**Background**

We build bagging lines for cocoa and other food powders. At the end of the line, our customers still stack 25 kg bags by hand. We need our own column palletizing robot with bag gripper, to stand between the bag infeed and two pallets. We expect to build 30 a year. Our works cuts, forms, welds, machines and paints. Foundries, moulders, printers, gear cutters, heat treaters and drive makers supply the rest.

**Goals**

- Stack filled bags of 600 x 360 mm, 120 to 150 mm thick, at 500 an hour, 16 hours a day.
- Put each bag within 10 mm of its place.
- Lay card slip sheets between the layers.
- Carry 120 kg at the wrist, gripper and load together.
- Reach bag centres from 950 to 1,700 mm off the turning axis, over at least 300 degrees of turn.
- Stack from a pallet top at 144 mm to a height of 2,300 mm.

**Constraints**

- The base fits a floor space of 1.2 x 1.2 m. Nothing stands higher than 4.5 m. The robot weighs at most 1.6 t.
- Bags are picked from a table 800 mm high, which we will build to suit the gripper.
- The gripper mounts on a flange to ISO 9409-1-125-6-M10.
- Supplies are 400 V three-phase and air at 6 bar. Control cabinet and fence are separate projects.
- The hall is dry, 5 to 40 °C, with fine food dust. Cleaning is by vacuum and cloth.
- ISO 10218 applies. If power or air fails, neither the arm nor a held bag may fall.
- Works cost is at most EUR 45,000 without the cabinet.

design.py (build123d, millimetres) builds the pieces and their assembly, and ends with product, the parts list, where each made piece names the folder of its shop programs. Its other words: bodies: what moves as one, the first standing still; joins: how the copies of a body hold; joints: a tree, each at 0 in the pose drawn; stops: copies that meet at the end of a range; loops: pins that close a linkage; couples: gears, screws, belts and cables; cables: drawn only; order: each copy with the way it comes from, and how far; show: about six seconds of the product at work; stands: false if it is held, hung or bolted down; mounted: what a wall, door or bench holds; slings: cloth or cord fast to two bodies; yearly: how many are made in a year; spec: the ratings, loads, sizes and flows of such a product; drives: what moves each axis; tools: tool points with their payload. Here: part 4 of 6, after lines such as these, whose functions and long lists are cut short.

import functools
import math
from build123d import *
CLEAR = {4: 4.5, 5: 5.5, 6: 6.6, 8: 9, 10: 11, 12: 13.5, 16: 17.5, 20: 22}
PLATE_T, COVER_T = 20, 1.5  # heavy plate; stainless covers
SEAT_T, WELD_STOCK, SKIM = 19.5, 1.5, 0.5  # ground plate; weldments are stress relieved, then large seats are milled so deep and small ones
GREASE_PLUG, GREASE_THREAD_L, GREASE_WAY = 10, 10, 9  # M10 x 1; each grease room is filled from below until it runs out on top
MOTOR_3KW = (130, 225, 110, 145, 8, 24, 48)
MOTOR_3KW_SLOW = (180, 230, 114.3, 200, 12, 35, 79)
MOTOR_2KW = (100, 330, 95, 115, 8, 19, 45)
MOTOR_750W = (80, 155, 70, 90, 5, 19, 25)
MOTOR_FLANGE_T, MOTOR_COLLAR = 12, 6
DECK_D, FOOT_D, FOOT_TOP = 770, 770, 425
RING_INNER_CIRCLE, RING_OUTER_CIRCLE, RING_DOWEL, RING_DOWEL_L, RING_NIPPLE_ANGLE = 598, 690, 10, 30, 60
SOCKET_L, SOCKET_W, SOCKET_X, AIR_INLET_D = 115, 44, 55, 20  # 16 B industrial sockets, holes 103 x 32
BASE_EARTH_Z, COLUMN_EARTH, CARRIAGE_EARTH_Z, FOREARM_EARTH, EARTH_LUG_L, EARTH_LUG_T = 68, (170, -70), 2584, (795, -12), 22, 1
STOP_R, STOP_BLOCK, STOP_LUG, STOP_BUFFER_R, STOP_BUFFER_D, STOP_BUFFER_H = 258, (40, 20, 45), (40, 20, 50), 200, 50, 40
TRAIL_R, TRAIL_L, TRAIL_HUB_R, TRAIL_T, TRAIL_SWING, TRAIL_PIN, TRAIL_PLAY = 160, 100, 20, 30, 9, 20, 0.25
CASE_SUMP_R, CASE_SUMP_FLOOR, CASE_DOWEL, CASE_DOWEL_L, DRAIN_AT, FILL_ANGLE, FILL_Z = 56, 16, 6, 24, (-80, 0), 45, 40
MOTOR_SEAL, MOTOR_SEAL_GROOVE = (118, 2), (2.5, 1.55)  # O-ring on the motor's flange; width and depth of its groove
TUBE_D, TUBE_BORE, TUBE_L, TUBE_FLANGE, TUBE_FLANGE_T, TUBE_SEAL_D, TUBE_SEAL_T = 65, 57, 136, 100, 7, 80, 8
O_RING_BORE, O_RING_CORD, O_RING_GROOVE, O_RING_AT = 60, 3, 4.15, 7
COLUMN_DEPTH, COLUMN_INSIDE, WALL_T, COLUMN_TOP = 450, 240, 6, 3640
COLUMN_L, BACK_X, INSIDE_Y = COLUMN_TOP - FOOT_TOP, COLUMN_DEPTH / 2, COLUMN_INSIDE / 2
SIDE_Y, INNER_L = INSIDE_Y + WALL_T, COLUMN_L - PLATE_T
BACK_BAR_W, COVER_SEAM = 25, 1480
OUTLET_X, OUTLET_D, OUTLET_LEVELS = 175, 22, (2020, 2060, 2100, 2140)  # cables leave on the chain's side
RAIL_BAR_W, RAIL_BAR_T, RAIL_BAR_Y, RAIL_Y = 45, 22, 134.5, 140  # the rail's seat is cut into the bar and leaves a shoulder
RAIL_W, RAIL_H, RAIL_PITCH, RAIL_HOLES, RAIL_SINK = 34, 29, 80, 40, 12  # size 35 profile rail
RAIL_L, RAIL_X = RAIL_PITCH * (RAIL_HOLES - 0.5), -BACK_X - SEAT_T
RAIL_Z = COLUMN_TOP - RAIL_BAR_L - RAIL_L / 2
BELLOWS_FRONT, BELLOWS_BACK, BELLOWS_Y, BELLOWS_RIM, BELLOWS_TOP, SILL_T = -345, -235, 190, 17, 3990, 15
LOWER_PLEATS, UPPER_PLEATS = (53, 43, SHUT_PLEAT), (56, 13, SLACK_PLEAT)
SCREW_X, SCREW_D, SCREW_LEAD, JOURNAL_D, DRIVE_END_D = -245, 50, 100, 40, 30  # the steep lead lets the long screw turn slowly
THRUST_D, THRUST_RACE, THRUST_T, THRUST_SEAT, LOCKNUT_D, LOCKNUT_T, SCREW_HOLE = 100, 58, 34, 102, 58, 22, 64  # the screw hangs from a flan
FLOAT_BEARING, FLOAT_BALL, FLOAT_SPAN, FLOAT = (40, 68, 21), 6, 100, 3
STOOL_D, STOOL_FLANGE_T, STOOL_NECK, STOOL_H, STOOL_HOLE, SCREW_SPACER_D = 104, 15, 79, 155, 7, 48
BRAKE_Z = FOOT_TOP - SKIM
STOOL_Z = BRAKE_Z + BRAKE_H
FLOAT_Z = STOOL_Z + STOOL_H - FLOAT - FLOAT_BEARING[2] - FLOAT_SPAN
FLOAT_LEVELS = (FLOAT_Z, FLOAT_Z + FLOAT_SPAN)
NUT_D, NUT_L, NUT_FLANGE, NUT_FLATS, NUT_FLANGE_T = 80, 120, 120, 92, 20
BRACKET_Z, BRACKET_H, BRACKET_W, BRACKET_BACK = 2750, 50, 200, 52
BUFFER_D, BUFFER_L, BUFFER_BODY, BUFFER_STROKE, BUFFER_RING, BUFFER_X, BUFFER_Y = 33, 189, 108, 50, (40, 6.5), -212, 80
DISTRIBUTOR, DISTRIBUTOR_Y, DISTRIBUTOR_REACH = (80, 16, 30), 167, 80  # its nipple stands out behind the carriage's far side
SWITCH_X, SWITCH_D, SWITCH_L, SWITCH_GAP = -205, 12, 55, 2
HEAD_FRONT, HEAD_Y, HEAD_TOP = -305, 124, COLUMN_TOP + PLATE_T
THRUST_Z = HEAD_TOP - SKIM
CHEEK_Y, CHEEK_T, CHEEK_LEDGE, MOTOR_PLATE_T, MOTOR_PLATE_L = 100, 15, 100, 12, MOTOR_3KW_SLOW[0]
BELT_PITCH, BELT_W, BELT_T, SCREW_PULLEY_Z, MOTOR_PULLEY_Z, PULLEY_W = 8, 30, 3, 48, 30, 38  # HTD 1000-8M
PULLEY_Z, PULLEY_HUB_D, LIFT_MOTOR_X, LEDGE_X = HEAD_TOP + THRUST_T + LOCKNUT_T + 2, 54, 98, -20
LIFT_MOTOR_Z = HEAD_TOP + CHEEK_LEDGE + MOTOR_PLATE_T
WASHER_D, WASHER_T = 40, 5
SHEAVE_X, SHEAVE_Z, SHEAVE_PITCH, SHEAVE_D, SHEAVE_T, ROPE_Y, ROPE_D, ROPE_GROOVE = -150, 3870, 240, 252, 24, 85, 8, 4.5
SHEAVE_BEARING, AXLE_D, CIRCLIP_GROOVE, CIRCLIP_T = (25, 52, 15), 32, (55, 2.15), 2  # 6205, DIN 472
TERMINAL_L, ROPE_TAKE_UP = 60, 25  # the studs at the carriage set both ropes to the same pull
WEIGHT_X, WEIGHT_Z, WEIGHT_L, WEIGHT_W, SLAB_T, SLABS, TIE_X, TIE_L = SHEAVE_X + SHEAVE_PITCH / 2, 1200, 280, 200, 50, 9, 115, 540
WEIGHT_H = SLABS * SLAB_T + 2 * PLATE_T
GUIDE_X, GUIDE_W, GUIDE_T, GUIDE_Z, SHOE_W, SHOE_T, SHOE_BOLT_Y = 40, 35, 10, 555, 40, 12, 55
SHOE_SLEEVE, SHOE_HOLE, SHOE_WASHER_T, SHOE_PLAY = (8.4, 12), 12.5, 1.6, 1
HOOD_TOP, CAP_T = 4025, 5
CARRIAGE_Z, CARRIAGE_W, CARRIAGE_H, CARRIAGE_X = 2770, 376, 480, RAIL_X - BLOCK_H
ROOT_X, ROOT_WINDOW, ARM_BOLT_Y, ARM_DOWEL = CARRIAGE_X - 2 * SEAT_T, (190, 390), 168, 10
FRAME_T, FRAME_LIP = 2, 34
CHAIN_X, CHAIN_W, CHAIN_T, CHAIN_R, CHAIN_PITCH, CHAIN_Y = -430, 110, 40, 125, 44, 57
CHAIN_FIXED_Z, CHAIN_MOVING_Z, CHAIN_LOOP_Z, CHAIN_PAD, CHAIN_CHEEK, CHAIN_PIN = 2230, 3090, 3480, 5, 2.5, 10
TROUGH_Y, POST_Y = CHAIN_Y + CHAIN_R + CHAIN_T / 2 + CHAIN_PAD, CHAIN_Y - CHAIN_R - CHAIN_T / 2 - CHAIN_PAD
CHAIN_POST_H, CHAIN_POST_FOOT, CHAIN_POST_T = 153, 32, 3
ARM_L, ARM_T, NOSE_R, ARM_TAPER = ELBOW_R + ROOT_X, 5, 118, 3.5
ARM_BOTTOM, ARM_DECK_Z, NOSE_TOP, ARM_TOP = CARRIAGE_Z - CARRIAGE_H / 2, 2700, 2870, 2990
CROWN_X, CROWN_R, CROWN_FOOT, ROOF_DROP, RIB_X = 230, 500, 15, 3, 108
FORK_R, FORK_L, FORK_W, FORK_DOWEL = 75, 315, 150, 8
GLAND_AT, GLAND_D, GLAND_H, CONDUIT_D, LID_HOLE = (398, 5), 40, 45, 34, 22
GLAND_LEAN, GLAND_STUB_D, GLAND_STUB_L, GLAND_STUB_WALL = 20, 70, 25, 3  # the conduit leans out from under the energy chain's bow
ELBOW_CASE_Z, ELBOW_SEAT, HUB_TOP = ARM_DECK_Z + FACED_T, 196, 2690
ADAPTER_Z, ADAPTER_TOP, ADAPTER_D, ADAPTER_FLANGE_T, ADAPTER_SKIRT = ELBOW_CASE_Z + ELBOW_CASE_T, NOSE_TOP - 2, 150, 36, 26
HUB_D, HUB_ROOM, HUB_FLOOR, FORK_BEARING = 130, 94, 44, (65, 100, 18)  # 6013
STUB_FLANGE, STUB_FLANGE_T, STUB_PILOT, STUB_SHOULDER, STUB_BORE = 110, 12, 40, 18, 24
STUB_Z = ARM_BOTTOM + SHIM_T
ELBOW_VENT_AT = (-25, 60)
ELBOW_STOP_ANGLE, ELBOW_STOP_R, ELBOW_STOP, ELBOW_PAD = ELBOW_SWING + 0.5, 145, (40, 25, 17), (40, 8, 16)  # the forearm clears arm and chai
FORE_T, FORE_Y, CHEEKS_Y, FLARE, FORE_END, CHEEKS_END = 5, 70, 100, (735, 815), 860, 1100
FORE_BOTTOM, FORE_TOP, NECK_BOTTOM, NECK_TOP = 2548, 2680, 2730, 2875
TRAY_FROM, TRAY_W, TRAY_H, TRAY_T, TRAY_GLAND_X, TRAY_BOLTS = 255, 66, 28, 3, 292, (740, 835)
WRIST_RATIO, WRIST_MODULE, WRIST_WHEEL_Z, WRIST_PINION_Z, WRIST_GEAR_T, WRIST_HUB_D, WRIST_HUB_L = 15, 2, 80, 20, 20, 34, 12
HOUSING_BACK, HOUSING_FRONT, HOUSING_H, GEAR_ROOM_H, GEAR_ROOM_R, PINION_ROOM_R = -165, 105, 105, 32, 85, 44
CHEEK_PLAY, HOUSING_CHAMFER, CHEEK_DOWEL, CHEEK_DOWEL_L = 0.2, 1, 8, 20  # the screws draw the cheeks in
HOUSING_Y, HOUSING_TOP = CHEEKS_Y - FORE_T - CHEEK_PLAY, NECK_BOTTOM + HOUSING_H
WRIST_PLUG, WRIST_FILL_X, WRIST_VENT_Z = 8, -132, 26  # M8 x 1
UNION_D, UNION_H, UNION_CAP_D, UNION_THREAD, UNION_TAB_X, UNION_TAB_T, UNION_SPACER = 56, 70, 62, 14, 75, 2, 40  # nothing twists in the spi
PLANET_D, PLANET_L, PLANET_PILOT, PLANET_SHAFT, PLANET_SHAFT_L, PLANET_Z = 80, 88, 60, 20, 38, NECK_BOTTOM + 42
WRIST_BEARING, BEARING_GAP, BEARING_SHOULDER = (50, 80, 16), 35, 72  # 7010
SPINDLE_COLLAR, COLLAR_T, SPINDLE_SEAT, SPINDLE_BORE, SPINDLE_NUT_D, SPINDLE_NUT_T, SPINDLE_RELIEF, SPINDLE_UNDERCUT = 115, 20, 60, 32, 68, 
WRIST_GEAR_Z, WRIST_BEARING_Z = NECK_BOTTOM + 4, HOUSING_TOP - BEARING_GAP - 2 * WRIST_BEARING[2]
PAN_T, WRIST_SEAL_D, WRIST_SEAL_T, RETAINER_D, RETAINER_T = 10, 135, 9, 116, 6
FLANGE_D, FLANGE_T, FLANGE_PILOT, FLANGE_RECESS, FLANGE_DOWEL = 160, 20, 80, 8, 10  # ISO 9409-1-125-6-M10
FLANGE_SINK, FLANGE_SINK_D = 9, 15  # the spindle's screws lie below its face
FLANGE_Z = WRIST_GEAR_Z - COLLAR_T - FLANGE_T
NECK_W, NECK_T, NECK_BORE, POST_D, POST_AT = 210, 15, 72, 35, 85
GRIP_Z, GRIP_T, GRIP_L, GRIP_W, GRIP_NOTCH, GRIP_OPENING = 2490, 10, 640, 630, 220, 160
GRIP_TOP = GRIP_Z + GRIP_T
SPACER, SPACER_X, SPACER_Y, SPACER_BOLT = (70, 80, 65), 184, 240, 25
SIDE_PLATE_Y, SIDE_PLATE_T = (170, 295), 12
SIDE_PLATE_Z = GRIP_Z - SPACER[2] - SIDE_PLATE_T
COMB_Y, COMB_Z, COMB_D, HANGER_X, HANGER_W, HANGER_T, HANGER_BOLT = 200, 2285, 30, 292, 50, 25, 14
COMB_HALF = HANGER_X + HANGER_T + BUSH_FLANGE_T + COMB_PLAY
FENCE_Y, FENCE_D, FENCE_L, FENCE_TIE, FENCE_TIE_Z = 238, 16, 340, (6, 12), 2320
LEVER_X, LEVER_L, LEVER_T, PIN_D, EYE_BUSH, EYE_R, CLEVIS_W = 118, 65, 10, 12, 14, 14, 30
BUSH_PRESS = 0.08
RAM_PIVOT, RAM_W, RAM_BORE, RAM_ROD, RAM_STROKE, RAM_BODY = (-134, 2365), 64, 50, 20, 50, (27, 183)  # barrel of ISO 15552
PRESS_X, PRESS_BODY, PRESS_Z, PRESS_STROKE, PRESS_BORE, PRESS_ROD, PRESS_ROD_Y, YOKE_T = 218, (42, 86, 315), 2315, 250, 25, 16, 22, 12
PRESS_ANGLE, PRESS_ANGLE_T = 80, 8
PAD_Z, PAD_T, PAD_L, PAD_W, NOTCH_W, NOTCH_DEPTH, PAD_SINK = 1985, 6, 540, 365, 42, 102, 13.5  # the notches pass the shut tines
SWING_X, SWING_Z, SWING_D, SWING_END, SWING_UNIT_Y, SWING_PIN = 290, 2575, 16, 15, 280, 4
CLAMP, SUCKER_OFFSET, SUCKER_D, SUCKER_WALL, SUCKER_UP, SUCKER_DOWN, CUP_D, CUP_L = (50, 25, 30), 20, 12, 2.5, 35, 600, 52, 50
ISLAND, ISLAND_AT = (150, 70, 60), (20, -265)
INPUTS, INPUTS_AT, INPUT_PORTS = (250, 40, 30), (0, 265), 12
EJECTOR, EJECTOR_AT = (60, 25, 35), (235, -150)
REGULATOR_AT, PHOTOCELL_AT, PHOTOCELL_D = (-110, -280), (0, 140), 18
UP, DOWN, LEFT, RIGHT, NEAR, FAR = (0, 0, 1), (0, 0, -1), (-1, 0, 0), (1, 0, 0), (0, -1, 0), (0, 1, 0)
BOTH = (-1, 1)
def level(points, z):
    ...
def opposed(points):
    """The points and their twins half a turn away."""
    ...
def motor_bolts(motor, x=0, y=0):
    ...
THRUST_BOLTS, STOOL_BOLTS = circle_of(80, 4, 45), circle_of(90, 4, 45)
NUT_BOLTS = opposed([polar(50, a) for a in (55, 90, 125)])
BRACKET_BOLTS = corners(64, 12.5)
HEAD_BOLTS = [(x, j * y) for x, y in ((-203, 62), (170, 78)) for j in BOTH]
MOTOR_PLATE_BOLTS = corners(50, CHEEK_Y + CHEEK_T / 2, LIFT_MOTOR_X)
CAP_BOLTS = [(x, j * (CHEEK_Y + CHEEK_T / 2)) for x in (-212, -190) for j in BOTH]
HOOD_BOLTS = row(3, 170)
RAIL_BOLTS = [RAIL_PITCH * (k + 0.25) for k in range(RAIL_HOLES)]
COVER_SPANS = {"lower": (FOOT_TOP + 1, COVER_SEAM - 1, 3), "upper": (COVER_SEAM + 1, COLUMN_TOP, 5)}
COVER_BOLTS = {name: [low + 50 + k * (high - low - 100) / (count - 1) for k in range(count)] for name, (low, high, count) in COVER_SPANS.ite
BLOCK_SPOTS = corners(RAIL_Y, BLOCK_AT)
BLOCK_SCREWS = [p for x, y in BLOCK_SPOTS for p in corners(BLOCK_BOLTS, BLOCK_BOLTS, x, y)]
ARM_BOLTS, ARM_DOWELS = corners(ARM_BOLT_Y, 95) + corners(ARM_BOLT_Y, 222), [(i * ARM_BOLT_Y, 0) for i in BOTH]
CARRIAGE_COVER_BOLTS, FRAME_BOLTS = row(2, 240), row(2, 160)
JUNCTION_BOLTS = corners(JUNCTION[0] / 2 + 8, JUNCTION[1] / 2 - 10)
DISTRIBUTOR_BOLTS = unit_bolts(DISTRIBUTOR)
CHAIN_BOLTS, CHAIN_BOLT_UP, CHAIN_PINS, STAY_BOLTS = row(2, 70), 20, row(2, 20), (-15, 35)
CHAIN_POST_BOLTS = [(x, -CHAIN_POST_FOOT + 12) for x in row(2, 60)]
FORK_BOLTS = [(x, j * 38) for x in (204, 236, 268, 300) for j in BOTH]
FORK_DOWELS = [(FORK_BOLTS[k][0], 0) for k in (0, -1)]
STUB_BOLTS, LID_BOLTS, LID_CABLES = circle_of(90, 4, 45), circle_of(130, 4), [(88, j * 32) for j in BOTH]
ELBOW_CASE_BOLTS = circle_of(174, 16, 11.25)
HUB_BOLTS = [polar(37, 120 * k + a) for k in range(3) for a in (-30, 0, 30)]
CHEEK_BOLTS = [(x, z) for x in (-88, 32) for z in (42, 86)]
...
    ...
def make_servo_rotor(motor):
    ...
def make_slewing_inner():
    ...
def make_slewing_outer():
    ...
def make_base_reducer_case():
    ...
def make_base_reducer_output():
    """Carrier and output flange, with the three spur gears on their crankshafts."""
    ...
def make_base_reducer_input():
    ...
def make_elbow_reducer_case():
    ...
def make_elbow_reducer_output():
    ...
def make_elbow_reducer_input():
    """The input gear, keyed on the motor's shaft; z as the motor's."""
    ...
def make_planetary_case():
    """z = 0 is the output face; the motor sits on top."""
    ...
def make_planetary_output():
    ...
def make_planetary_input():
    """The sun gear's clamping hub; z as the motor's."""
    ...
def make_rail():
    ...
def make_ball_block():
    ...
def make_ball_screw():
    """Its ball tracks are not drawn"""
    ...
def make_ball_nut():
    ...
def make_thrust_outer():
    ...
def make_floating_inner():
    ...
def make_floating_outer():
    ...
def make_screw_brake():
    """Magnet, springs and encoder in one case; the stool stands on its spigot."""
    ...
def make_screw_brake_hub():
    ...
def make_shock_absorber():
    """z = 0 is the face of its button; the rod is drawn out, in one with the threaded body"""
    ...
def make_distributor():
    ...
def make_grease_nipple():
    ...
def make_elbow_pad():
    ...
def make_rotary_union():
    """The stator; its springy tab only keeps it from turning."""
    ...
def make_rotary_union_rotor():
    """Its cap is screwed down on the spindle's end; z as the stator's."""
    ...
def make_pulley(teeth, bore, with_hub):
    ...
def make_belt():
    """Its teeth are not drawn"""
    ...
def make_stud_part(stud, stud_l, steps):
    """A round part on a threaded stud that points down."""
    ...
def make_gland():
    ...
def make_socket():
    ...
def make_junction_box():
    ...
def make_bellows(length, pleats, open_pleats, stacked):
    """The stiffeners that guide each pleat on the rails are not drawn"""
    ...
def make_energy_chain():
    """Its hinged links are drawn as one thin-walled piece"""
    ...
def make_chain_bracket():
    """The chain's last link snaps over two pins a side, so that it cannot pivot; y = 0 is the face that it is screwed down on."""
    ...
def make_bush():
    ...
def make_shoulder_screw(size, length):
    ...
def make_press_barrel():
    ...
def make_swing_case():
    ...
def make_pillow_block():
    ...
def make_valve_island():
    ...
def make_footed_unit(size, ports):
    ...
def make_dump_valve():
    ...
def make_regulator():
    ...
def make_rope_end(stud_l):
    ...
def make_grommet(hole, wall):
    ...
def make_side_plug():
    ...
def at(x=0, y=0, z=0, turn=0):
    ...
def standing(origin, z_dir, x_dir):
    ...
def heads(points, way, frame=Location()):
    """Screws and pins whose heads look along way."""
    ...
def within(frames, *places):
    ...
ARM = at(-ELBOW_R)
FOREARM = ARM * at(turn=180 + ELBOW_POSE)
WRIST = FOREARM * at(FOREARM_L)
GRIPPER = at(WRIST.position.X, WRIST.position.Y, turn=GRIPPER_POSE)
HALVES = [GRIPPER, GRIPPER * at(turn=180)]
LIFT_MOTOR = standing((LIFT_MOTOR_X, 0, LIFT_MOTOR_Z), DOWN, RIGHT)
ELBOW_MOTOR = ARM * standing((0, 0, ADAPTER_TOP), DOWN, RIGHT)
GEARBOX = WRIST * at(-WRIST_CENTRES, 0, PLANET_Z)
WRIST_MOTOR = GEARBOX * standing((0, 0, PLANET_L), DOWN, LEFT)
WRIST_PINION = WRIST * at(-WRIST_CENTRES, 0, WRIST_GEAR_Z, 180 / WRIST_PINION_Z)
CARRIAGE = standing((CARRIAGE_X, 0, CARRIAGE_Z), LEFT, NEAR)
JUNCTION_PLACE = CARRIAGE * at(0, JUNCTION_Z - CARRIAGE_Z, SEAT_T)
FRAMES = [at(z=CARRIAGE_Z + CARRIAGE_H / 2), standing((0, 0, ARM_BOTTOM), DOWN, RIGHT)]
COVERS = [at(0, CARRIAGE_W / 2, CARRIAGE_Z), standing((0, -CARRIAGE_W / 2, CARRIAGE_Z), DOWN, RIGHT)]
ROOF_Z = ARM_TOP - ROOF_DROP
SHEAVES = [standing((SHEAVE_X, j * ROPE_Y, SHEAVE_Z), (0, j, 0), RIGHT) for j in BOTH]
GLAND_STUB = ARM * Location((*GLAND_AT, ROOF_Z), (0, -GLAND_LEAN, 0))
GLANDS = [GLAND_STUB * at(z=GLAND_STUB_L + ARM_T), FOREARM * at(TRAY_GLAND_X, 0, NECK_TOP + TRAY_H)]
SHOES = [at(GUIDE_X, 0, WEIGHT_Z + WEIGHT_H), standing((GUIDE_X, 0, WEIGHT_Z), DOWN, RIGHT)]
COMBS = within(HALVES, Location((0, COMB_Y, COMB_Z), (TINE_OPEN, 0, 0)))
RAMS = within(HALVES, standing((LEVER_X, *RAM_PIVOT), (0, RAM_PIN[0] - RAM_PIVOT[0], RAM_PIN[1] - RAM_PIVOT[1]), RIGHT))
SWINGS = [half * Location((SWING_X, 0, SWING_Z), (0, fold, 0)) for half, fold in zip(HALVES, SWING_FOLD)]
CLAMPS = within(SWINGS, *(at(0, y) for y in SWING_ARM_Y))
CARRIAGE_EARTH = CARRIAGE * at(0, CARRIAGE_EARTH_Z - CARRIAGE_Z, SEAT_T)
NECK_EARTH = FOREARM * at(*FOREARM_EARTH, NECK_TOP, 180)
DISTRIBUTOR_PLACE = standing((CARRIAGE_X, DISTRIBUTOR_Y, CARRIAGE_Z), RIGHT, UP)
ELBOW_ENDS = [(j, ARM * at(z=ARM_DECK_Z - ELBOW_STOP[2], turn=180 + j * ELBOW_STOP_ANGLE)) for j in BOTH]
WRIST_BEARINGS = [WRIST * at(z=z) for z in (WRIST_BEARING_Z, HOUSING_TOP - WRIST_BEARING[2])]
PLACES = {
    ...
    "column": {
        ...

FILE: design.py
        "Limit switch": heads([(SWITCH_X, BRACKET_W / 2 + SWITCH_GAP, z) for z in SWITCH_LEVELS], FAR),
        "Switch nut": heads([(SWITCH_X, SIDE_Y, z) for z in SWITCH_LEVELS], FAR),
        "Rail": [at(RAIL_X, j * RAIL_Y, RAIL_Z) for j in BOTH],
        "Rail screw": heads([(RAIL_X - RAIL_H + RAIL_SINK, j * RAIL_Y, RAIL_Z + z) for j in BOTH for z in RAIL_BOLTS], LEFT),
        "Lower back cover": [standing((BACK_X - COVER_T, 0, COVER_SPANS["lower"][0]), RIGHT, FAR)],
        "Upper back cover": [standing((BACK_X - COVER_T, 0, COVER_SPANS["upper"][0]), RIGHT, FAR)],
        "Back cover screw": heads([(BACK_X, j * (INSIDE_Y - BACK_BAR_W / 2), z) for levels in COVER_BOLTS.values() for z in levels for j in BOTH], RIGHT),
        "Head plate": [at(z=COLUMN_TOP)],
        "Head screw": heads(level(HEAD_BOLTS, HEAD_TOP), UP),
        "Head cheek": [standing((0, y, HEAD_TOP), NEAR, RIGHT) for y in (-CHEEK_Y, CHEEK_Y + CHEEK_T)],
        "Screw brake": [at(SCREW_X, 0, BRAKE_Z)],
        "Bearing stool": [at(SCREW_X, 0, STOOL_Z)],
        "Floating bearing outer": [at(SCREW_X, 0, z) for z in FLOAT_LEVELS],
        "Stool screw": heads(level(STOOL_BOLTS, STOOL_Z + STOOL_FLANGE_T), UP, at(SCREW_X)),
        "Thrust bearing outer": [at(SCREW_X, 0, THRUST_Z)],
        "Thrust bearing screw": heads(level(THRUST_BOLTS, THRUST_Z + THRUST_T), UP, at(SCREW_X)),
        "Lift motor plate": [at(LIFT_MOTOR_X, 0, HEAD_TOP + CHEEK_LEDGE)],
        "Motor plate screw": heads(level(MOTOR_PLATE_BOLTS, LIFT_MOTOR_Z), UP),
        "Lift motor": [LIFT_MOTOR],
        "Lift motor screw": heads(level(motor_bolts(MOTOR_3KW_SLOW), -MOTOR_FLANGE_T), DOWN, LIFT_MOTOR),
        "Belt": [at(SCREW_X, 0, PULLEY_Z + (PULLEY_W - BELT_W) / 2)],
        "Sheave axle": [standing((SHEAVE_X, 0, SHEAVE_Z), FAR, RIGHT)],
        "Sheave bearing inner": within(SHEAVES, at(z=-SHEAVE_BEARING[2] / 2)),
        "Sheave spacer": within(SHEAVES, at(z=SHEAVE_BEARING[2] / 2)),
        "Axle screw": within(SHEAVES, at(z=CHEEK_Y + CHEEK_T - ROPE_Y)),
        "Bellows cap": [at(z=BELLOWS_TOP)],
        "Cap screw": heads(level(CAP_BOLTS, BELLOWS_TOP + CAP_T), UP),
        "Hood half": [at(z=COLUMN_TOP, turn=turn) for turn in (0, 180)],
        "Hood screw": [place for j in BOTH for place in heads([(x, j * (HEAD_Y + COVER_T), COLUMN_TOP + PLATE_T / 2) for x in HOOD_BOLTS], (0, j, 0))],
    },
    "lift screw": {
        "Ball screw": [at(SCREW_X)],
        "Screw brake hub": [at(SCREW_X, 0, BRAKE_Z)],
        "Floating bearing inner": [at(SCREW_X, 0, z) for z in FLOAT_LEVELS],
        "Screw spacer": [at(SCREW_X, 0, FLOAT_Z + FLOAT_BEARING[2])],
        "Thrust bearing inner": [at(SCREW_X, 0, THRUST_Z)],
        "Screw locknut": [standing((SCREW_X, 0, FLOAT_Z), DOWN, RIGHT), at(SCREW_X, 0, THRUST_Z + THRUST_T)],
        "Screw pulley": [at(SCREW_X, 0, PULLEY_Z)],
        "Pulley washer": [at(SCREW_X, 0, PULLEY_Z + PULLEY_W)],
        "Pulley screw": [at(SCREW_X, 0, PULLEY_Z + PULLEY_W + WASHER_T)],
    },

    "lift rotor": {
        "Lift motor rotor": [LIFT_MOTOR],
        "Motor pulley": [at(LIFT_MOTOR_X, 0, PULLEY_Z)],
        "Motor pulley screw": heads([(LIFT_MOTOR_X - MOTOR_3KW_SLOW[5] / 2 - 8 + 0.01, 0, (PULLEY_Z + PULLEY_W + LIFT_MOTOR_Z - MOTOR_COLLAR) / 2)], LEFT),
    },
    "sheave": {
        "Sheave": SHEAVES,
        "Sheave bearing outer": within(SHEAVES, at(z=-SHEAVE_BEARING[2] / 2)),
        "Sheave circlip": within(SHEAVES, at(z=SHEAVE_BEARING[2] / 2)),
    },
    "counterweight": {
        "Weight end": [at(WEIGHT_X, 0, z) for z in (WEIGHT_Z, WEIGHT_Z + WEIGHT_H - PLATE_T)],
        "Weight slab": [at(WEIGHT_X, 0, WEIGHT_Z + PLATE_T + k * SLAB_T) for k in range(SLABS)],
        "Tie rod": [at(WEIGHT_X + i * TIE_X, 0, WEIGHT_Z + (WEIGHT_H + TIE_L) / 2) for i in BOTH],
        "Tie nut": [place for z, way in ((WEIGHT_Z, DOWN), (WEIGHT_Z + WEIGHT_H, UP)) for place in heads([(WEIGHT_X + i * TIE_X, 0, z) for i in BOTH], way)],
        "Weight shoe": SHOES,
        "Shoe sleeve": within(SHOES, *(at(0, j * SHOE_BOLT_Y) for j in BOTH)),
        "Shoe washer": within(SHOES, *(at(0, j * SHOE_BOLT_Y, SHOE_T) for j in BOTH)),
        "Shoe screw": within(SHOES, *(at(0, j * SHOE_BOLT_Y, SHOE_T + SHOE_WASHER_T) for j in BOTH)),
        "Weight rope end": [at(WEIGHT_X, j * ROPE_Y, WEIGHT_Z + WEIGHT_H) for j in BOTH],
    },
    "carriage": {
        "Ball block": [at(RAIL_X, y, CARRIAGE_Z + z) for y, z in BLOCK_SPOTS],
        "Carriage plate": [CARRIAGE],
        "Block screw": heads(level(BLOCK_SCREWS, SEAT_T), UP, CARRIAGE),
        "Grease distributor": [DISTRIBUTOR_PLACE],
        "Distributor screw": heads(level(DISTRIBUTOR_BOLTS, DISTRIBUTOR[2]), UP, DISTRIBUTOR_PLACE),
        "Nut bracket": [at(SCREW_X, 0, BRACKET_Z)],
        "Bracket screw": heads([(CARRIAGE_X - SEAT_T, y, BRACKET_Z + BRACKET_H / 2 + z) for y, z in BRACKET_BOLTS], LEFT),
        "Ball nut": [at(SCREW_X, 0, BRACKET_Z)],
        "Ball nut screw": heads(level(NUT_BOLTS, BRACKET_Z - NUT_FLANGE_T), DOWN, at(SCREW_X)),
        "Carriage rope end": [at(ROPE_X, j * ROPE_Y, BRACKET_Z + BRACKET_H + ROPE_TAKE_UP) for j in BOTH],
        "Rope locknut": [at(ROPE_X, j * ROPE_Y, BRACKET_Z + BRACKET_H) for j in BOTH],
        "Rope nut": heads([(ROPE_X, j * ROPE_Y, BRACKET_Z) for j in BOTH], DOWN),
        "Carriage earth lug": [CARRIAGE_EARTH],
        "Carriage earth screw": [CARRIAGE_EARTH * at(z=EARTH_LUG_T)],
        "Carriage cover": COVERS,
        "Carriage cover screw": within(COVERS, *heads([(CARRIAGE_X - SEAT_T / 2, COVER_T, z) for z in CARRIAGE_COVER_BOLTS], FAR)),
        "Carriage frame": FRAMES,
        "Carriage frame screw": within(FRAMES, *(at(CARRIAGE_X - SEAT_T / 2, y, FRAME_T) for y in FRAME_BOLTS)),
        "Junction box": [JUNCTION_PLACE],
        "Junction box screw": heads(level(JUNCTION_BOLTS, 4), UP, JUNCTION_PLACE),
        "Arm root": [CARRIAGE * at(z=SEAT_T)],
        "Arm dowel": heads(level(ARM_DOWELS, SEAT_T - 15), UP, CARRIAGE),
        "Arm screw": heads(level(ARM_BOLTS, 2 * SEAT_T), UP, CARRIAGE),
        "Arm wall": [ARM * at(z=ARM_DECK_Z)],
        "Arm prow": [ARM * at(z=ARM_BOTTOM)],
        "Arm deck": [ARM * at(z=ARM_DECK_Z)],
        "Arm floor": [ARM * at(z=ARM_BOTTOM)],
        "Arm roof": [ARM * at(z=ROOF_Z)],
        "Arm rib": [ARM * standing((RIB_X, 0, ARM_DECK_Z + SEAT_T), RIGHT, FAR)],
        "Arm stop": [end * at(ELBOW_STOP_R, j * (ELBOW_STOP[1] + ELBOW_PAD[1])) for j, end in ELBOW_ENDS],
        "Stop pad": [end * at(ELBOW_STOP_R, j * (ELBOW_STOP[1] + ELBOW_PAD[1]) / 2) for j, end in ELBOW_ENDS],
        "Gland stub": [GLAND_STUB],
        "Gland plate": [GLAND_STUB * at(z=GLAND_STUB_L)],
        "Chain post": [at(CHAIN_X, POST_Y, ROOF_Z)],
        "Chain post screw": heads(level(CHAIN_POST_BOLTS, CHAIN_POST_T), UP, at(CHAIN_X, POST_Y, ROOF_Z)),
        "Chain head": [at(CHAIN_X, POST_Y, CHAIN_MOVING_Z + CHAIN_BOLT_UP, 180)],
        "Chain head screw": heads([(CHAIN_X + x, POST_Y - CHAIN_POST_T, CHAIN_MOVING_Z + CHAIN_BOLT_UP) for x in CHAIN_BOLTS], NEAR),
        "Arm gland": GLANDS[:1],
        "Arm gland nut": [GLANDS[0] * at(z=-ARM_T - 6)],
        "Elbow reducer case": [ARM * at(z=ELBOW_CASE_Z)],
        "Motor adapter": [ARM * at(z=ADAPTER_Z)],
        "Vent plug": [ARM * at(*ELBOW_VENT_AT, ADAPTER_TOP)],
        "Elbow reducer screw": heads(level(ELBOW_CASE_BOLTS, ADAPTER_Z + ADAPTER_FLANGE_T), UP, ARM),
        "Nose lid": [ARM * at(z=ADAPTER_TOP)],
        "Lid screw": heads(level(LID_BOLTS, NOSE_TOP), UP, ARM),
        "Lid grommet": heads(level(LID_CABLES, NOSE_TOP), UP, ARM),
        "Elbow motor": [ELBOW_MOTOR],
        "Elbow motor screw": heads(level(motor_bolts(MOTOR_2KW), -MOTOR_FLANGE_T), DOWN, ELBOW_MOTOR),
        "Fork plate": [ARM * at(z=ARM_BOTTOM - PLATE_T)],
        "Fork screw": heads(level(FORK_BOLTS, ARM_BOTTOM - PLATE_T), DOWN, ARM),
        "Fork dowel": heads(level(FORK_DOWELS, ARM_BOTTOM - PLATE_T), UP, ARM),
        "Fork shim": [ARM * at(z=ARM_BOTTOM)],
        "Fork stub": [ARM * at(z=STUB_Z)],
        "Stub screw": heads(level(STUB_BOLTS, ARM_BOTTOM - PLATE_T), DOWN, ARM),
        "Fork bearing inner": [ARM * at(z=STUB_Z + STUB_SHOULDER)],
    },
    "elbow rotor": {
        "Elbow motor rotor": [ELBOW_MOTOR],
        "Elbow reducer input": [ELBOW_MOTOR],
        "Input gear screw": heads([(-MOTOR_2KW[5] / 2 - 8 + 0.01, 0, 24)], LEFT, ELBOW_MOTOR),
    },
    "forearm": {
        "Elbow reducer output": [FOREARM * at(z=ELBOW_CASE_Z)],
        "Fork bearing outer": [ARM * at(z=STUB_Z + STUB_SHOULDER)],
        "Forearm hub": [FOREARM * at(z=FORE_BOTTOM)],
        "Hub screw": heads(level(HUB_BOLTS, HUB_TOP - HUB_FLOOR), DOWN, FOREARM),
        "Hub nipple": heads([(0, 0, HUB_TOP - HUB_FLOOR)], DOWN, FOREARM),
        "Forearm stop": [FOREARM * at(ELBOW_STOP_R, 0, FORE_TOP)],
        "Forearm wall": [FOREARM * at(z=FORE_BOTTOM)],
        "Forearm back": [FOREARM * at(z=FORE_BOTTOM)],
        "Forearm belly": [FOREARM * at(z=FORE_BOTTOM)],
        "Forearm end": [FOREARM * standing((FORE_END - FORE_T, 0, (NECK_TOP + NECK_BOTTOM) / 2), RIGHT, FAR)],
        "Forearm earth lug": [NECK_EARTH],
        "Forearm earth screw": [NECK_EARTH * at(z=EARTH_LUG_T)],
        "Cable tray": [FOREARM * at(z=NECK_TOP)],
        "Tray screw": [FOREARM * at(x, 0, NECK_TOP + TRAY_H) for x in TRAY_BOLTS],
        "Tray spacer": [FOREARM * at(x, 0, NECK_TOP) for x in TRAY_BOLTS],
        "Tray gland": GLANDS[1:],
        "Tray gland nut": [GLANDS[1] * at(z=-TRAY_T - 6)],
        "Wrist housing": [WRIST * at(z=NECK_BOTTOM)],
        "Cheek screw": [place for j in BOTH for place in heads([(x, j * CHEEKS_Y, NECK_BOTTOM + z) for x, z in CHEEK_BOLTS], (0, j, 0), WRIST)],
        "Cheek dowel": [place for j in BOTH for place in heads([(x, j * (CHEEKS_Y - CHEEK_DOWEL_L), NECK_BOTTOM + z) for x, z in CHEEK_DOWELS], (0, j, 0), WRIST)],
        "Wrist plug": heads([(WRIST_FILL_X, 0, NECK_BOTTOM - PAN_T)], DOWN, WRIST) + heads([(HOUSING_FRONT, 0, NECK_BOTTOM + WRIST_VENT_Z)], RIGHT, WRIST),
        "Rotary union": [WRIST * at(z=UNION_Z)],
        "Union spacer": [WRIST * at(UNION_TAB_X, 0, HOUSING_TOP)],
        "Union screw": [WRIST * at(UNION_TAB_X, 0, UNION_Z + UNION_TAB_T)],
        "Wrist gearbox": [GEARBOX],
        "Gearbox screw": heads(level(PLANET_BOLTS, NECK_BOTTOM + GEAR_ROOM_H - PLANET_Z), DOWN, GEARBOX),
        "Wrist motor": [WRIST_MOTOR],
        "Wrist motor screw": heads(level(motor_bolts(MOTOR_750W), -MOTOR_FLANGE_T), DOWN, WRIST_MOTOR),
        "Wrist bearing outer": WRIST_BEARINGS,
        "Bearing sleeve": [WRIST_BEARINGS[0] * at(z=WRIST_BEARING[2])],
        "Bearing retainer": [WRIST * at(z=HOUSING_TOP)],
        "Retainer screw": heads(level(RETAINER_BOLTS, HOUSING_TOP + RETAINER_T), UP, WRIST),
        "Wrist pan": [WRIST * at(z=NECK_BOTTOM - PAN_T)],
        "Pan screw": heads(level(PAN_BOLTS, NECK_BOTTOM - PAN_T), DOWN, WRIST),
        "Wrist seal": [WRIST * at(z=NECK_BOTTOM - PAN_T)],
        "Wrist box": [WRIST * at(z=NECK_BOTTOM)],
        "Wrist box side": [WRIST * standing((0, y, NECK_BOTTOM), NEAR, RIGHT) for y in (-HOUSING_Y, HOUSING_Y + COVER_T)],
        "Box screw": [place for j in BOTH for place in heads([(x, j * (HOUSING_Y + COVER_T), NECK_BOTTOM + z) for x, z in BOX_BOLTS], (0, j, 0), WRIST)],
    },
    "wrist rotor": {"Wrist motor rotor": [WRIST_MOTOR], "Wrist gearbox input": [WRIST_MOTOR]},
    "wrist pinion": {
        "Wrist gearbox output": [WRIST_PINION * at(z=PLANET_Z - WRIST_GEAR_Z)],
        "Wrist pinion": [WRIST_PINION],
        "Wrist pinion screw": heads([(-PLANET_SHAFT / 2 - 6 + 0.01, 0, WRIST_GEAR_T + 1 + WRIST_HUB_L / 2)], LEFT, WRIST_PINION),
    },
    "gripper": {
        "Wrist spindle": [GRIPPER * at(z=WRIST_GEAR_Z)],
        "Wrist wheel": [GRIPPER * at(z=WRIST_GEAR_Z)],
        "Wrist bearing inner": WRIST_BEARINGS,
        "Spindle nut": [GRIPPER * at(z=HOUSING_TOP)],
        "Rotary union rotor": [GRIPPER * at(z=UNION_Z)],
        "Tool flange": [GRIPPER * at(z=FLANGE_Z)],
        "Spindle screw": heads(level(SPINDLE_BOLTS, FLANGE_Z + FLANGE_SINK), DOWN, GRIPPER),
        "Flange dowel": [GRIPPER * at(*FLANGE_DOWEL_AT, FLANGE_Z - 10)],
        "Neck plate": [GRIPPER * at(z=FLANGE_Z - NECK_T)],
        "Centring ring": [GRIPPER * at(z=FLANGE_Z)],
        "Flange screw": heads(level(FLANGE_BOLTS, FLANGE_Z - NECK_T), DOWN, GRIPPER),
        "Neck post": heads(level(POSTS, GRIP_TOP), UP, GRIPPER),
        "Post top screw": heads(level(POSTS, FLANGE_Z), UP, GRIPPER),
        "Post foot screw": heads(level(POSTS, GRIP_Z), DOWN, GRIPPER),
        "Gripper frame": [GRIPPER * at(z=GRIP_Z)],
        "Side spacer": within(HALVES, *(at(i * SPACER_X, SPACER_Y, GRIP_Z - SPACER[2]) for i in BOTH)),
        "Spacer screw": within(HALVES, *heads(level(SPACER_BOLTS, GRIP_TOP), UP)),
        "Side plate": within(HALVES, at(z=SIDE_PLATE_Z)),
        "Comb hanger": within(HALVES, *(standing((i * HANGER_X, COMB_Y, COMB_Z), (i, 0, 0), UP) for i in BOTH)),
        "Hanger screw": within(HALVES, *heads(level(HANGER_BOLTS, SIDE_PLATE_Z + SIDE_PLATE_T), UP)),
        "Comb bush": within(HALVES, *(standing((i * (HANGER_X + HANGER_T), COMB_Y, COMB_Z), (i, 0, 0), UP) for i in BOTH)),
        "Fence rod": within(HALVES, *(at(x, y, SIDE_PLATE_Z) for x, y in FENCE_SPOTS)),
        "Fence screw": within(HALVES, *(at(x, y, SIDE_PLATE_Z + SIDE_PLATE_T) for x, y in FENCE_SPOTS)),
        "Fence tie": within(HALVES, at(0, FENCE_Y + (FENCE_D + FENCE_TIE[0]) / 2, FENCE_TIE_Z)),
        "Ram stay": within(HALVES, standing((LEVER_X - LEVER_T / 2, *RAM_PIVOT), RIGHT, FAR)),
        "Stay bush": within(HALVES, standing((LEVER_X - LEVER_T / 2, *RAM_PIVOT), RIGHT, FAR)),
        "Ram stay screw": within(HALVES, *heads(level(RAM_STAY_BOLTS, GRIP_TOP), UP)),
        "Press angle": within(HALVES, at(PRESS_FACE_X, 0, GRIP_TOP)),
        "Angle screw": within(HALVES, *heads(level(PRESS_ANGLE_BOLTS, GRIP_TOP + PRESS_ANGLE_T), UP)),
        "Press cylinder": within(HALVES, at(PRESS_X, 0, PRESS_Z)),
        "Press cylinder screw": within(HALVES, *heads([(PRESS_FACE_X - PRESS_ANGLE_T, 0, GRIP_TOP + z) for z in PRESS_BOLT_LEVELS], LEFT)),
        "Swing unit": within(HALVES, at(SWING_X, -SWING_UNIT_Y, GRIP_TOP)),
        "Pillow block": within(HALVES, at(SWING_X, SWING_UNIT_Y, GRIP_TOP)),
        "Valve island": [GRIPPER * at(*ISLAND_AT, GRIP_TOP)],
        "Input block": [GRIPPER * at(*INPUTS_AT, GRIP_TOP)],
        "Ejector": within(HALVES, at(*EJECTOR_AT, GRIP_TOP)),
        "Regulator": [GRIPPER * at(*REGULATOR_AT, GRIP_TOP)],
        "Unit screw": heads(level(opposed(SWING_BOLTS) + UNIT_BOLTS, GRIP_Z), DOWN, GRIPPER),
        "Photocell": [GRIPPER * at(*PHOTOCELL_AT, GRIP_TOP)],
    },
    "comb": {
        "Comb shaft": COMBS,
        "Tine": within(COMBS, *(at(x) for x in TINE_SPOTS)),
        "Comb lever": within(COMBS, standing((LEVER_X - LEVER_T / 2, 0, 0), RIGHT, UP)),
        "Lever bush": within(COMBS, standing((LEVER_X - LEVER_T / 2, 0, LEVER_L), RIGHT, UP)),
        "Comb washer": within(COMBS, *(standing((i * COMB_HALF, 0, 0), (i, 0, 0), UP) for i in BOTH)),
        "Comb screw": within(COMBS, *(standing((i * (COMB_HALF + WASHER_T), 0, 0), (i, 0, 0), UP) for i in BOTH)),
    },
    "ram barrel": {
        "Tine cylinder": RAMS,
        "Barrel pin": within(RAMS, standing((CLEVIS_W / 2, 0, 0), RIGHT, UP)),
        "Barrel pin nut": within(RAMS, standing((-CLEVIS_W / 2, 0, 0), LEFT, UP)),
    },
    "ram": {
        "Tine cylinder rod": RAMS,
        "Rod pin": within(RAMS, standing((CLEVIS_W / 2, 0, RAM_L), RIGHT, UP)),
        "Rod pin nut": within(RAMS, standing((-CLEVIS_W / 2, 0, RAM_L), LEFT, UP)),
    },
    "hold-down": {
        "Hold-down plate": [GRIPPER * at(z=PAD_Z)],
        "Press cylinder rods": within(HALVES, at(PRESS_X, 0, PRESS_Z)),
        "Plate screw": heads(level(opposed(PAD_BOLTS), PAD_Z + 0.03), DOWN, GRIPPER),
    },
    "suction arms": {
        "Swing shaft": SWINGS,
        "Swing unit pinion": within(SWINGS, standing((0, -SWING_UNIT_Y, 0), FAR, RIGHT)),
        "Pinion pin": within(SWINGS, at(0, SWING_HUB_Y, -14)),
        "Swing clamp": CLAMPS,
        "Clamp pin": within(CLAMPS, at(z=-14)),
        "Suction arm": within(CLAMPS, at(-SUCKER_OFFSET)),
        "Clamp screw": within(CLAMPS, *heads([(-SUCKER_OFFSET - SUCKER_D / 2 - 8, 0, 0)], LEFT)),
        "Hose fitting": within(CLAMPS, at(-SUCKER_OFFSET, 0, SUCKER_UP)),
        "Suction cup": within(CLAMPS, at(-SUCKER_OFFSET, 0, -SUCKER_DOWN)),
    },
}
PAIRED = ("sheave", "comb", "ram barrel", "ram", "suction arms")  # two bodies each, which share these copies
STANDS = {name: places for body in PLACES.values() for name, places in body.items()}

SCREWS = {
    ("ISO4762", 12, 65): ["Hub screw"],
    ("ISO4762", 12, 50): ["Inner ring screw"],
    ("ISO4762", 12, 40): ["Outer ring screw", "Base output screw"],
    ("ISO4762", 12, 35): ["Head screw", "Arm screw"],
    ("ISO4762", 12, 25): ["Lift motor screw"],
    ("ISO4762", 10, 45): ["Base reducer screw"],
    ("ISO4762", 10, 35): ["Bracket screw", "Ball nut screw", "Post top screw"],
    ("ISO4762", 10, 30): ["Fork screw", "Flange screw", "Post foot screw"],
    ("ISO4762", 10, 20): ["Pulley screw"],
    ("ISO4762", 8, 85): ["Spacer screw"],
    ("ISO4762", 8, 80): ["Elbow reducer screw"],
    ("ISO4762", 8, 65): ["Gear case screw"],
    ("ISO4762", 8, 50): ["Thrust bearing screw", "Spindle screw"],
    ("ISO4762", 8, 30): ["Rail screw", "Block screw", "Stub screw", "Elbow motor screw", "Hanger screw"],
    ("ISO4762", 8, 25): ["Base motor screw", "Motor plate screw", "Shoe screw", "Fence screw"],
    ("ISO4762", 8, 20): ["Angle screw", "Press cylinder screw"],
    ("ISO4762", 6, 110): ["Stool screw"],
    ("ISO4762", 6, 30): ["Base wheel screw"],
    ("ISO4762", 6, 25): ["Ram stay screw"],
    ("ISO4762", 6, 20): ["Gearbox screw", "Pan screw", "Unit screw"],
    ("ISO4762", 6, 16): ["Cap screw", "Retainer screw", "Junction box screw"],
    ("ISO4762", 6, 12): ["Column earth screw", "Carriage earth screw"],
    ("ISO4762", 6, 8): ["Base earth screw", "Forearm earth screw"],
    ("ISO4762", 5, 55): ["Union screw"],
    ("ISO4762", 5, 40): ["Distributor screw"],
    ("ISO4762", 5, 35): ["Tray screw"],
    ("ISO4762", 5, 20): ["Wrist motor screw"],
    ("ISO4762", 5, 16): ["Tube screw"],
    ("ISO4017", 12, 35): ["Axle screw"],
    ("ISO7380", 10, 25): ["Cheek screw"],
    ("ISO7380", 10, 20): ["Comb screw"],
    ("ISO7380", 6, 12): ["Connector plate screw", "Dump valve screw", "Trough screw", "Chain foot screw", "Chain head screw"],
    ("ISO7380", 5, 10): ["Back cover screw", "Hood screw", "Carriage cover screw", "Carriage frame screw", "Lid screw", "Box screw", "Foot hatch screw"],
    ("ISO7380", 5, 8): ["Chain post screw"],
    ("ISO7380", 4, 8): ["Socket screw"],
    ("ISO10642", 6, 16): ["Plate screw"],
    ("ISO4026", 6, 8): ["Base pinion screw", "Motor pulley screw", "Input gear screw", "Clamp screw"],
    ("ISO4026", 6, 6): ["Wrist pinion screw"],
}
SCREW_OF = {name: kind for kind, names in SCREWS.items() for name in names}


def placed(name, piece=None):
    """All copies of a piece; screws come from their table."""
    piece = piece or make_screw(*SCREW_OF[name])
    return [place * piece for place in STANDS[name]]


if __name__ == "__main__":
    assembly = Compound(children=[
        *placed("Bellows lower", make_bellows(ARM_BOTTOM - FRAME_T - FOOT_TOP - SILL_T, *LOWER_PLEATS)),  # Bellows lower
        *placed("Bellows upper", make_bellows(BELLOWS_TOP - ARM_BOTTOM - CARRIAGE_H - FRAME_T, *UPPER_PLEATS)),  # Bellows upper
        *placed("Energy chain", make_energy_chain()),  # Energy chain
        *placed("Floor plate", make_floor_plate()),  # Floor plate
        *placed("Anchor", make_anchor()),  # Anchor
        *placed("Pedestal front", make_pedestal_front()),  # Pedestal front
        *placed("Pedestal back", make_pedestal_back()),  # Pedestal back
        *placed("Gusset", make_gusset()),  # Gusset
        *placed("Deck", make_deck()),  # Deck
        *placed("Deck stop", make_deck_stop()),  # Deck stop
        *placed("Stop lug", make_stop_lug()),  # Stop lug
        *placed("Stop buffer", make_stud_part(10, 18, [(STOP_BUFFER_D, 0), (STOP_BUFFER_D, STOP_BUFFER_H / 2), (STOP_BUFFER_D - 10, STOP_BUFFER_H), (0, STOP_BUFFER_H)])),  # Stop buffer
        *placed("Stop pin", make_shoulder_screw(TRAIL_PIN, TRAIL_T + TRAIL_PLAY)),  # Stop pin
        *placed("Base earth lug", make_earth_lug()),  # Base earth lug
        *placed("Base earth screw"),  # Base earth screw
        *placed("Connector plate", make_connector_plate()),  # Connector plate
        *placed("Connector plate screw"),  # Connector plate screw
        *placed("Socket", make_socket()),  # Socket
        *placed("Socket screw"),  # Socket screw
        *placed("Air inlet", make_stud_part(AIR_INLET_D, 16, [(28, 0), (28, 8), (18, 8), (18, 26), (10, 26), (10, 10), (0, 10)])),  # Air inlet
        *placed("Air inlet nut", make_nut(AIR_INLET_D, 24, 6)),  # Air inlet nut
        *placed("Dump valve", make_dump_valve()),  # Dump valve
        *placed("Dump valve screw"),  # Dump valve screw
        *placed("Slewing ring inner", make_slewing_inner()),  # Slewing ring inner
        *placed("Ring dowel", make_ring(0, RING_DOWEL, 0, RING_DOWEL_L, 1)),  # Ring dowel
        *placed("Inner ring screw"),  # Inner ring screw
        *placed("Base reducer case", make_base_reducer_case()),  # Base reducer case
        *placed("Base reducer screw"),  # Base reducer screw
        *placed("Gear case", make_gear_case()),  # Gear case
        *placed("Gear case screw"),  # Gear case screw
        *placed("Gear case dowel", make_ring(0, CASE_DOWEL, 0, CASE_DOWEL_L, 0.6)),  # Gear case dowel
        *placed("Grease plug", make_screw("ISO4026", GREASE_PLUG, 8)),  # Grease plug

        *placed("Motor O-ring", make_o_ring(*MOTOR_SEAL)),  # Motor O-ring
        *placed("Cable tube", make_cable_tube()),  # Cable tube
        *placed("Tube O-ring", make_o_ring(O_RING_BORE, O_RING_CORD)),  # Tube O-ring
        *placed("Tube screw"),  # Tube screw
        *placed("Base motor", make_servo_case(MOTOR_3KW)),  # Base motor
        *placed("Base motor screw"),  # Base motor screw
        *placed("Base motor rotor", make_servo_rotor(MOTOR_3KW)),  # Base motor rotor
        *placed("Base pinion", make_base_pinion()),  # Base pinion
        *placed("Base pinion screw"),  # Base pinion screw
        *placed("Base reducer input", make_base_reducer_input()),  # Base reducer input
        *placed("Base wheel", make_base_wheel()),  # Base wheel
        *placed("Base wheel screw"),  # Base wheel screw
        *placed("Slewing ring outer", make_slewing_outer()),  # Slewing ring outer
        *placed("Ring nipple", make_grease_nipple()),  # Ring nipple
        *placed("Base reducer output", make_base_reducer_output()),  # Base reducer output
        *placed("Tube seal", make_lip_seal(TUBE_D, TUBE_SEAL_D, TUBE_SEAL_T)),  # Tube seal
        *placed("Foot", make_foot()),  # Foot
        *placed("Foot stop", make_stop_block()),  # Foot stop
        *placed("Foot hatch", make_foot_hatch()),  # Foot hatch
        *placed("Foot hatch screw"),  # Foot hatch screw
        *placed("Outlet plug", make_screw("ISO4026", GREASE_PLUG, 8)),  # Outlet plug
        *placed("Output shim", make_output_shim()),  # Output shim
        *placed("Column earth lug", make_earth_lug()),  # Column earth lug
        *placed("Column earth screw"),  # Column earth screw
        *placed("Outer ring screw"),  # Outer ring screw
        *placed("Base output screw"),  # Base output screw
        *placed("Column side", make_column_side()),  # Column side
        *placed("Column chain side", make_column_chain_side()),  # Column chain side
        *placed("Column front", make_column_front()),  # Column front
        *placed("Column web", make_column_web()),  # Column web
        *placed("Rail bar", make_rail_bar()),  # Rail bar
        *placed("Tie bar", make_tie_bar()),  # Tie bar
        *placed("Back bar", make_back_bar()),  # Back bar
        *placed("Weight guide", make_weight_guide()),  # Weight guide
        *placed("Guide spacer", make_guide_spacer()),  # Guide spacer
        *placed("Weight rest", make_weight_rest()),  # Weight rest
        *placed("Top frame", make_top_frame()),  # Top frame
        *placed("Buffer lug", make_buffer_lug()),  # Buffer lug
        *placed("Buffer", make_shock_absorber()),  # Buffer
        *placed("Buffer ring", make_slotted_nut(BUFFER_D, *BUFFER_RING)),  # Buffer ring
        *placed("Bellows sill", make_bellows_sill()),  # Bellows sill
        *placed("Trough stay", make_trough_stay()),  # Trough stay
        *placed("Chain trough", make_chain_trough()),  # Chain trough
        *placed("Trough screw"),  # Trough screw
        *placed("Chain foot", make_chain_bracket()),  # Chain foot
        *placed("Chain foot screw"),  # Chain foot screw
        *placed("Side plug", make_side_plug()),  # Side plug
        *placed("Grommet", make_grommet(OUTLET_D, WALL_T)),  # Grommet
        *placed("Brake grommet", make_grommet(OUTLET_D, WALL_T)),  # Brake grommet
        *placed("Limit switch", make_ring(0, SWITCH_D, 0, SWITCH_L)),  # Limit switch
        *placed("Switch nut", make_nut(SWITCH_D, 18, 6)),  # Switch nut
        *placed("Rail", make_rail()),  # Rail
        *placed("Rail screw"),  # Rail screw
        *placed("Lower back cover", make_lower_back_cover()),  # Lower back cover
        *placed("Upper back cover", make_upper_back_cover()),  # Upper back cover
        *placed("Back cover screw"),  # Back cover screw
        *placed("Head plate", make_head_plate()),  # Head plate
        *placed("Head screw"),  # Head screw
        *placed("Head cheek", make_head_cheek()),  # Head cheek
        *placed("Screw brake", make_screw_brake()),  # Screw brake
        *placed("Bearing stool", make_bearing_stool()),  # Bearing stool
        *placed("Floating bearing outer", make_floating_outer()),  # Floating bearing outer
        *placed("Thrust bearing outer", make_thrust_outer()),  # Thrust bearing outer
        *placed("Stool screw"),  # Stool screw
        *placed("Thrust bearing screw"),  # Thrust bearing screw
        *placed("Lift motor plate", make_lift_motor_plate()),  # Lift motor plate
        *placed("Motor plate screw"),  # Motor plate screw
        *placed("Lift motor", make_servo_case(MOTOR_3KW_SLOW)),  # Lift motor
        *placed("Lift motor screw"),  # Lift motor screw
        *placed("Belt", make_belt()),  # Belt
        *placed("Sheave axle", make_sheave_axle()),  # Sheave axle
        *placed("Sheave bearing inner", make_inner_ring(SHEAVE_BEARING)),  # Sheave bearing inner
        *placed("Sheave spacer", make_sheave_spacer()),  # Sheave spacer
        *placed("Axle screw", make_hexagon_bolt(12, 35, 18, 7.5)),  # Axle screw
        *placed("Bellows cap", make_bellows_cap()),  # Bellows cap
        *placed("Cap screw"),  # Cap screw
        *placed("Hood half", make_hood_half()),  # Hood half
        *placed("Hood screw"),  # Hood screw
        *placed("Ball screw", make_ball_screw()),  # Ball screw
        *placed("Screw brake hub", make_screw_brake_hub()),  # Screw brake hub
        *placed("Floating bearing inner", make_floating_inner()),  # Floating bearing inner
        *placed("Screw spacer", make_screw_spacer()),  # Screw spacer
        *placed("Thrust bearing inner", make_ring(JOURNAL_D, THRUST_RACE, 0, THRUST_T)),  # Thrust bearing inner
        *placed("Screw locknut", make_slotted_nut(JOURNAL_D, LOCKNUT_D, LOCKNUT_T)),  # Screw locknut
        *placed("Screw pulley", make_pulley(SCREW_PULLEY_Z, DRIVE_END_D, False)),  # Screw pulley
        *placed("Pulley washer", make_end_washer()),  # Pulley washer
        *placed("Pulley screw"),  # Pulley screw
        *placed("Lift motor rotor", make_servo_rotor(MOTOR_3KW_SLOW)),  # Lift motor rotor
        *placed("Motor pulley", make_pulley(MOTOR_PULLEY_Z, MOTOR_3KW_SLOW[5], True)),  # Motor pulley
        *placed("Motor pulley screw"),  # Motor pulley screw
        *placed("Sheave", make_sheave()),  # Sheave
        *placed("Sheave bearing outer", make_outer_ring(SHEAVE_BEARING)),  # Sheave bearing outer
        *placed("Sheave circlip", make_circlip()),  # Sheave circlip
        *placed("Weight end", make_weight_end()),  # Weight end
        *placed("Weight slab", make_weight_slab()),  # Weight slab
        *placed("Tie rod", make_ring(0, 16, -TIE_L, 0, 0.6)),  # Tie rod
        *placed("Tie nut", make_nut(16, 24, 19.6)),  # Tie nut
        *placed("Weight shoe", make_weight_shoe()),  # Weight shoe
        *placed("Shoe sleeve", make_ring(SHOE_SLEEVE[0], SHOE_SLEEVE[1], 0, SHOE_T, 0.3)),  # Shoe sleeve
        *placed("Shoe washer", make_ring(8.4, 16, 0, SHOE_WASHER_T, 0)),  # Shoe washer
        *placed("Shoe screw"),  # Shoe screw
        *placed("Weight rope end", make_rope_end(18)),  # Weight rope end
        *placed("Ball block", make_ball_block()),  # Ball block
        *placed("Carriage plate", make_carriage_plate()),  # Carriage plate
        *placed("Block screw"),  # Block screw
        *placed("Grease distributor", make_distributor()),  # Grease distributor
        *placed("Distributor screw"),  # Distributor screw
        *placed("Nut bracket", make_nut_bracket()),  # Nut bracket
        *placed("Bracket screw"),  # Bracket screw
        *placed("Ball nut", make_ball_nut()),  # Ball nut
        *placed("Ball nut screw"),  # Ball nut screw
        *placed("Carriage rope end", make_rope_end(BRACKET_H + 2 * ROPE_TAKE_UP)),  # Carriage rope end
        *placed("Rope locknut", make_nut(12, 18, 10.8)),  # Rope locknut
        *placed("Rope nut", make_nut(12, 18, 10.8)),  # Rope nut
        *placed("Carriage earth lug", make_earth_lug()),  # Carriage earth lug
        *placed("Carriage earth screw"),  # Carriage earth screw
        *placed("Carriage cover", make_carriage_cover()),  # Carriage cover
        *placed("Carriage cover screw"),  # Carriage cover screw
        *placed("Carriage frame", make_carriage_frame()),  # Carriage frame
        *placed("Carriage frame screw"),  # Carriage frame screw
        *placed("Junction box", make_junction_box()),  # Junction box
        *placed("Junction box screw"),  # Junction box screw
        *placed("Arm root", make_arm_root()),  # Arm root
        *placed("Arm dowel", make_ring(0, ARM_DOWEL, 0, 30, 1)),  # Arm dowel
        *placed("Arm screw"),  # Arm screw
        *placed("Arm wall", make_arm_wall()),  # Arm wall
        *placed("Arm prow", make_arm_prow()),  # Arm prow
        *placed("Arm deck", make_arm_deck()),  # Arm deck
        *placed("Arm floor", make_arm_floor()),  # Arm floor
        *placed("Arm roof", make_arm_roof()),  # Arm roof
        *placed("Arm rib", make_arm_rib()),  # Arm rib
        *placed("Arm stop", make_elbow_stop()),  # Arm stop
        *placed("Stop pad", make_elbow_pad()),  # Stop pad
        *placed("Gland stub", make_gland_stub()),  # Gland stub
        *placed("Gland plate", make_gland_plate()),  # Gland plate
        *placed("Chain post", make_chain_post()),  # Chain post
        *placed("Chain post screw"),  # Chain post screw
        *placed("Chain head", make_chain_bracket()),  # Chain head
        *placed("Chain head screw"),  # Chain head screw
        *placed("Arm gland", make_gland()),  # Arm gland
        *placed("Arm gland nut", make_nut(GLAND_D, 46, 6)),  # Arm gland nut
        *placed("Elbow reducer case", make_elbow_reducer_case()),  # Elbow reducer case
        *placed("Motor adapter", make_motor_adapter()),  # Motor adapter
        *placed("Vent plug", make_screw("ISO4026", GREASE_PLUG, 8)),  # Vent plug
        *placed("Elbow reducer screw"),  # Elbow reducer screw
        *placed("Nose lid", make_nose_lid()),  # Nose lid
        *placed("Lid screw"),  # Lid screw
        *placed("Lid grommet", make_grommet(LID_HOLE, NOSE_TOP - ADAPTER_TOP)),  # Lid grommet
        *placed("Elbow motor", make_servo_case(MOTOR_2KW)),  # Elbow motor
        *placed("Elbow motor screw"),  # Elbow motor screw
        *placed("Fork plate", make_fork_plate()),  # Fork plate
        *placed("Fork screw"),  # Fork screw
        *placed("Fork dowel", make_ring(0, FORK_DOWEL, 0, 30, 0.8)),  # Fork dowel
        *placed("Fork shim", make_fork_shim()),  # Fork shim
        *placed("Fork stub", make_fork_stub()),  # Fork stub
        *placed("Stub screw"),  # Stub screw
        *placed("Fork bearing inner", make_inner_ring(FORK_BEARING)),  # Fork bearing inner
        *placed("Elbow motor rotor", make_servo_rotor(MOTOR_2KW)),  # Elbow motor rotor
        *placed("Elbow reducer input", make_elbow_reducer_input()),  # Elbow reducer input
        *placed("Input gear screw"),  # Input gear screw
        *placed("Elbow reducer output", make_elbow_reducer_output()),  # Elbow reducer output
        *placed("Fork bearing outer", make_outer_ring(FORK_BEARING)),  # Fork bearing outer
        *placed("Forearm hub", make_forearm_hub()),  # Forearm hub
        *placed("Hub screw"),  # Hub screw
        *placed("Hub nipple", make_grease_nipple()),  # Hub nipple
        *placed("Forearm stop", make_elbow_stop()),  # Forearm stop
        *placed("Forearm wall", make_forearm_wall()),  # Forearm wall
        *placed("Forearm back", make_forearm_back()),  # Forearm back
        *placed("Forearm belly", make_forearm_belly()),  # Forearm belly
        *placed("Forearm end", make_forearm_end()),  # Forearm end
        *placed("Forearm earth lug", make_earth_lug()),  # Forearm earth lug
        *placed("Forearm earth screw"),  # Forearm earth screw
        *placed("Cable tray", make_cable_tray()),  # Cable tray
        *placed("Tray screw"),  # Tray screw
        *placed("Tray spacer", make_ring(CLEAR[5], 12, 0, TRAY_H - TRAY_T, 0.3)),  # Tray spacer
        *placed("Tray gland", make_gland()),  # Tray gland
        *placed("Tray gland nut", make_nut(GLAND_D, 46, 6)),  # Tray gland nut
        *placed("Wrist housing", make_wrist_housing()),  # Wrist housing
        *placed("Cheek screw"),  # Cheek screw
        *placed("Cheek dowel", make_pull_dowel()),  # Cheek dowel
        *placed("Wrist plug", make_screw("ISO4026", WRIST_PLUG, 8)),  # Wrist plug
        *placed("Rotary union", make_rotary_union()),  # Rotary union
        *placed("Union spacer", make_ring(CLEAR[5], 12, 0, UNION_SPACER, 0.3)),  # Union spacer
        *placed("Union screw"),  # Union screw
        *placed("Wrist gearbox", make_planetary_case()),  # Wrist gearbox
        *placed("Gearbox screw"),  # Gearbox screw
        *placed("Wrist motor", make_servo_case(MOTOR_750W)),  # Wrist motor
        *placed("Wrist motor screw"),  # Wrist motor screw
        *placed("Wrist bearing outer", make_outer_ring(WRIST_BEARING)),  # Wrist bearing outer
        *placed("Bearing sleeve", make_bearing_sleeve()),  # Bearing sleeve
        *placed("Bearing retainer", make_bearing_retainer()),  # Bearing retainer
        *placed("Retainer screw"),  # Retainer screw
        *placed("Wrist pan", make_wrist_pan()),  # Wrist pan
        *placed("Pan screw"),  # Pan screw
        *placed("Wrist seal", make_lip_seal(SPINDLE_COLLAR, WRIST_SEAL_D, WRIST_SEAL_T)),  # Wrist seal
        *placed("Wrist box", make_wrist_box()),  # Wrist box
        *placed("Wrist box side", make_wrist_box_side()),  # Wrist box side
        *placed("Box screw"),  # Box screw
        *placed("Wrist motor rotor", make_servo_rotor(MOTOR_750W)),  # Wrist motor rotor
        *placed("Wrist gearbox input", make_planetary_input()),  # Wrist gearbox input
        *placed("Wrist gearbox output", make_planetary_output()),  # Wrist gearbox output
        *placed("Wrist pinion", make_wrist_pinion()),  # Wrist pinion
        *placed("Wrist pinion screw"),  # Wrist pinion screw
        *placed("Wrist spindle", make_wrist_spindle()),  # Wrist spindle
        *placed("Wrist wheel", make_wrist_wheel()),  # Wrist wheel
        *placed("Wrist bearing inner", make_inner_ring(WRIST_BEARING)),  # Wrist bearing inner
        *placed("Spindle nut", make_slotted_nut(WRIST_BEARING[0], SPINDLE_NUT_D, SPINDLE_NUT_T)),  # Spindle nut
        *placed("Rotary union rotor", make_rotary_union_rotor()),  # Rotary union rotor
        *placed("Tool flange", make_tool_flange()),  # Tool flange
        *placed("Spindle screw"),  # Spindle screw
        *placed("Flange dowel", make_ring(0, FLANGE_DOWEL, 0, 24, 0.8)),  # Flange dowel
        *placed("Neck plate", make_neck_plate()),  # Neck plate
        *placed("Centring ring", make_centring_ring()),  # Centring ring
        *placed("Flange screw"),  # Flange screw
        *placed("Neck post", make_neck_post()),  # Neck post
        *placed("Post top screw"),  # Post top screw
        *placed("Post foot screw"),  # Post foot screw
        *placed("Gripper frame", make_gripper_frame()),  # Gripper frame
        *placed("Side spacer", make_side_spacer()),  # Side spacer
        *placed("Spacer screw"),  # Spacer screw
        *placed("Side plate", make_side_plate()),  # Side plate
        *placed("Comb hanger", make_comb_hanger()),  # Comb hanger
        *placed("Hanger screw"),  # Hanger screw
        *placed("Comb bush", make_bush()),  # Comb bush
        *placed("Fence rod", make_fence_rod()),  # Fence rod
        *placed("Fence screw"),  # Fence screw
        *placed("Fence tie", make_fence_tie()),  # Fence tie
        *placed("Ram stay", make_ram_stay()),  # Ram stay
        *placed("Stay bush", make_ring(PIN_D, EYE_BUSH + BUSH_PRESS, 0, LEVER_T, 0.3)),  # Stay bush
        *placed("Ram stay screw"),  # Ram stay screw
        *placed("Press angle", make_press_angle()),  # Press angle
        *placed("Angle screw"),  # Angle screw
        *placed("Press cylinder", make_press_barrel()),  # Press cylinder
        *placed("Press cylinder screw"),  # Press cylinder screw
        *placed("Swing unit", make_swing_case()),  # Swing unit
        *placed("Pillow block", make_pillow_block()),  # Pillow block
        *placed("Valve island", make_valve_island()),  # Valve island
        *placed("Input block", make_footed_unit(INPUTS, INPUT_PORTS)),  # Input block
        *placed("Ejector", make_footed_unit(EJECTOR, 3)),  # Ejector
        *placed("Regulator", make_regulator()),  # Regulator
        *placed("Unit screw"),  # Unit screw
